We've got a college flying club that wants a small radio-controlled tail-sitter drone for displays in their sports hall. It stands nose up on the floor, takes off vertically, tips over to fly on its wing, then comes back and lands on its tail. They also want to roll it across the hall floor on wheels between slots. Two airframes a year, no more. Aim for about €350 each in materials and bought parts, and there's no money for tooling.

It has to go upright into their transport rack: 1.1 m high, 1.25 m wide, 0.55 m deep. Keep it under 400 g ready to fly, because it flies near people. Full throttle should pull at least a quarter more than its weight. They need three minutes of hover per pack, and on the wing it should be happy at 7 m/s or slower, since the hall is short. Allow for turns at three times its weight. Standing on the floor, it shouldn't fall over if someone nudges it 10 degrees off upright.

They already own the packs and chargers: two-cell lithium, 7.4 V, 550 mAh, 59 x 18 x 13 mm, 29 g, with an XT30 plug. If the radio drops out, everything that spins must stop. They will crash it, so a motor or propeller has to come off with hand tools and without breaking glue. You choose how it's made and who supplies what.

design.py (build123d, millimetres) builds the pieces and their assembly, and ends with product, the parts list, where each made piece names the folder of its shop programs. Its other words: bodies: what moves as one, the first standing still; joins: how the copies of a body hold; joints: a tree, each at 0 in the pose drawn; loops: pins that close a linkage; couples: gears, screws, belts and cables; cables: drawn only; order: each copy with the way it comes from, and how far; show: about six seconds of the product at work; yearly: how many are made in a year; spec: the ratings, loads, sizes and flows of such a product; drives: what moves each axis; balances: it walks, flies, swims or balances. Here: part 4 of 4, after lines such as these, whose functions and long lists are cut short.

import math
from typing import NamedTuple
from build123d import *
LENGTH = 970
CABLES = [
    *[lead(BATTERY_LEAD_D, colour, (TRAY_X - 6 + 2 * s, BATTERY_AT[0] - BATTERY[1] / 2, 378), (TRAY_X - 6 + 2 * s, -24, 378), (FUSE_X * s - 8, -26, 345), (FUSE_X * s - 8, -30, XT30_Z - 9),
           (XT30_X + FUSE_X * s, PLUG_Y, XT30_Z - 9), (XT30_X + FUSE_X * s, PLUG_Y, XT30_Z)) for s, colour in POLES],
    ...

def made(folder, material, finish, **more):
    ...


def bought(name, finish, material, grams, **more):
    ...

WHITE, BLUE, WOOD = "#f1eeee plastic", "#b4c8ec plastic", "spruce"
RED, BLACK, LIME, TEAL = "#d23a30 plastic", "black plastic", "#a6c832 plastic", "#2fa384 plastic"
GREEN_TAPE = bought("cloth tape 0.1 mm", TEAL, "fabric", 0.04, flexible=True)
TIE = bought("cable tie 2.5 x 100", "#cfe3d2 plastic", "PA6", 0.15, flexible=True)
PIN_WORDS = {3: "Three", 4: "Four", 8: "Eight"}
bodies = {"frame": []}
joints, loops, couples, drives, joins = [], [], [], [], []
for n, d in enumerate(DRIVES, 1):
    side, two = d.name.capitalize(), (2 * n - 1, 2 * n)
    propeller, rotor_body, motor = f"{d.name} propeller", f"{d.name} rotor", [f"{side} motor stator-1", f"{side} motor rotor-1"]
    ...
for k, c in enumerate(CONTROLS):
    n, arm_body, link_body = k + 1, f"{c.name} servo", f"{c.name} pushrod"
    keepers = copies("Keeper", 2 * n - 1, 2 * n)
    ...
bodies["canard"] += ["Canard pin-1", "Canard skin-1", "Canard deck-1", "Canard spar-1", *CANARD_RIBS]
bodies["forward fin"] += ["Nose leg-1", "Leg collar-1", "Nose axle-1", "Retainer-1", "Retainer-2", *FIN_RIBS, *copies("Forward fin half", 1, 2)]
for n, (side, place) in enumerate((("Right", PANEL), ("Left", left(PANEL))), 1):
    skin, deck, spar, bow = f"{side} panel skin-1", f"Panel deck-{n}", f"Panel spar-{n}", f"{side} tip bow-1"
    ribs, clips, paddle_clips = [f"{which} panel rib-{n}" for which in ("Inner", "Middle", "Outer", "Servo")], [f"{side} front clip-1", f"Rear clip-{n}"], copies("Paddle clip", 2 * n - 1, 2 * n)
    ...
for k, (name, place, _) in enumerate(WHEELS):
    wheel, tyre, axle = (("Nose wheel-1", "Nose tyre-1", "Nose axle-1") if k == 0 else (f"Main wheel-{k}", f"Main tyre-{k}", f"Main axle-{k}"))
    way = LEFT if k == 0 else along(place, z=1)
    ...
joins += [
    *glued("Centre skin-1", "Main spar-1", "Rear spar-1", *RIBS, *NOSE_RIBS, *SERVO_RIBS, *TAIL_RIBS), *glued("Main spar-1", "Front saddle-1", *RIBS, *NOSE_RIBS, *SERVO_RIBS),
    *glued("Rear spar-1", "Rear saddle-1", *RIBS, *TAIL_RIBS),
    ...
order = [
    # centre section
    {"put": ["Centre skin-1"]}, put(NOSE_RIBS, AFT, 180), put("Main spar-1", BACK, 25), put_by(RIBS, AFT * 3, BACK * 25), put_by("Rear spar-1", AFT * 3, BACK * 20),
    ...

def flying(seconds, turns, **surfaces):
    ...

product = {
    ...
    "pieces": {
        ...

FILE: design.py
        "Fin nose": made("fin_nose", "foam", WHITE),
        "Upper foot": made("upper_foot", "ABS", TEAL),
        "Lower foot": made("lower_foot", "ABS", TEAL),
        "Tray": made("tray", "plywood", WOOD),
        "Battery stop": made("battery_stop", "plywood", WOOD),
        "Battery": bought("lithium polymer battery 2S 7.4 V 550 mAh 80C", "#c9ccd6 plastic", "PVC", 29),
        "Battery strap": bought("hook-and-loop strap 10 mm", "#c9ccd6 plastic", "fabric", 0.4, flexible=True),
        "Receiver": bought("2.4 GHz serial receiver 5 V", "#77747c plastic", "PVC", 3.5),
        "Voltage alarm": bought("lithium battery voltage alarm with buzzer, 1 to 8 cells, settable", BLACK, "PVC", 9),
        "Balance plug": bought("JST XH plug, three pins, on the battery's balance lead", WHITE, "PA6", 0.3),
        "Speed controller": bought("brushless speed controller 12 A 2S with low-voltage cut-off", BLACK, "PVC", 3.5),
        "Cable tie": TIE,
        "Controller plug": bought("two-pole micro plug, polarised, male, 10 A", RED, "PA6", 0.2),
        "Controller socket": bought("two-pole micro plug, polarised, female, 10 A", RED, "PA6", 0.2),
        "Lead tie": TIE,
        "Fuse tie": TIE,
        "Lead tape": GREEN_TAPE,
        "Deck tape": GREEN_TAPE,
        "Plug post": made("plug_post", "ABS", BLACK),
        "Fuse": bought("fuse 20 A 125 V, fast, 10.1 x 3.1 x 3.1", BLACK, "ceramic", 0.3),
        "Harness plug": bought("XT30 plug, male, 15 A (30 A peak)", "#f2cf3a plastic", "PA6", 0.8),
        "Battery plug": bought("XT30 plug, female, 15 A (30 A peak)", "#f2cf3a plastic", "PA6", 0.9),
        "Board pad": made("board_pad", "foam", WHITE),
        "Flight controller": made("flight_controller", "FR4", "green plastic"),
        **{f"{word}-pin socket": bought(f"JST SH socket BM0{pins}B-SRSS-TB", "#e8dfc8 plastic", "PA6", 0.02 * pins) for pins, word in PIN_WORDS.items()},
        **{f"{word}-pin plug": bought(f"JST SH plug SHR-0{pins}V-S-B", WHITE, "PA6", 0.015 * pins) for pins, word in PIN_WORDS.items()},
        "Lead socket": bought("in-line socket for a JST SH plug, three pins", "#e8dfc8 plastic", "PA6", 0.06),
        "Lead plug": bought("JST SH plug SHR-03V-S-B", WHITE, "PA6", 0.045),
        "Supply socket": bought("JST PH socket B4B-PH-K-S", WHITE, "PA6", 0.2),
        "Supply plug": bought("JST PH plug PHR-4", WHITE, "PA6", 0.15),
    },
    "bodies": bodies,
    "joins": joins,
    "joints": joints,
    "loops": loops,
    "couples": couples,
    "drives": drives,
    "cables": CABLES,
    "order": order,
    "show": [flying(0.8, 2), flying(1, 5, right=-0.8, left=-0.8, canard=0.9), flying(1, 8, right=0.8, left=0.8, canard=-0.9), flying(1, 11, right=0.9, left=-0.9),
             flying(1, 14, right=-0.9, left=0.9), flying(0.7, 16, rudder=0.9, forward=-0.9), flying(1, 19, rudder=-0.9, forward=0.9), flying(0.7, 21)],
    "spec": {"grams": 352, "volts": 7.4, "size": [1135, 495, LENGTH]},
}
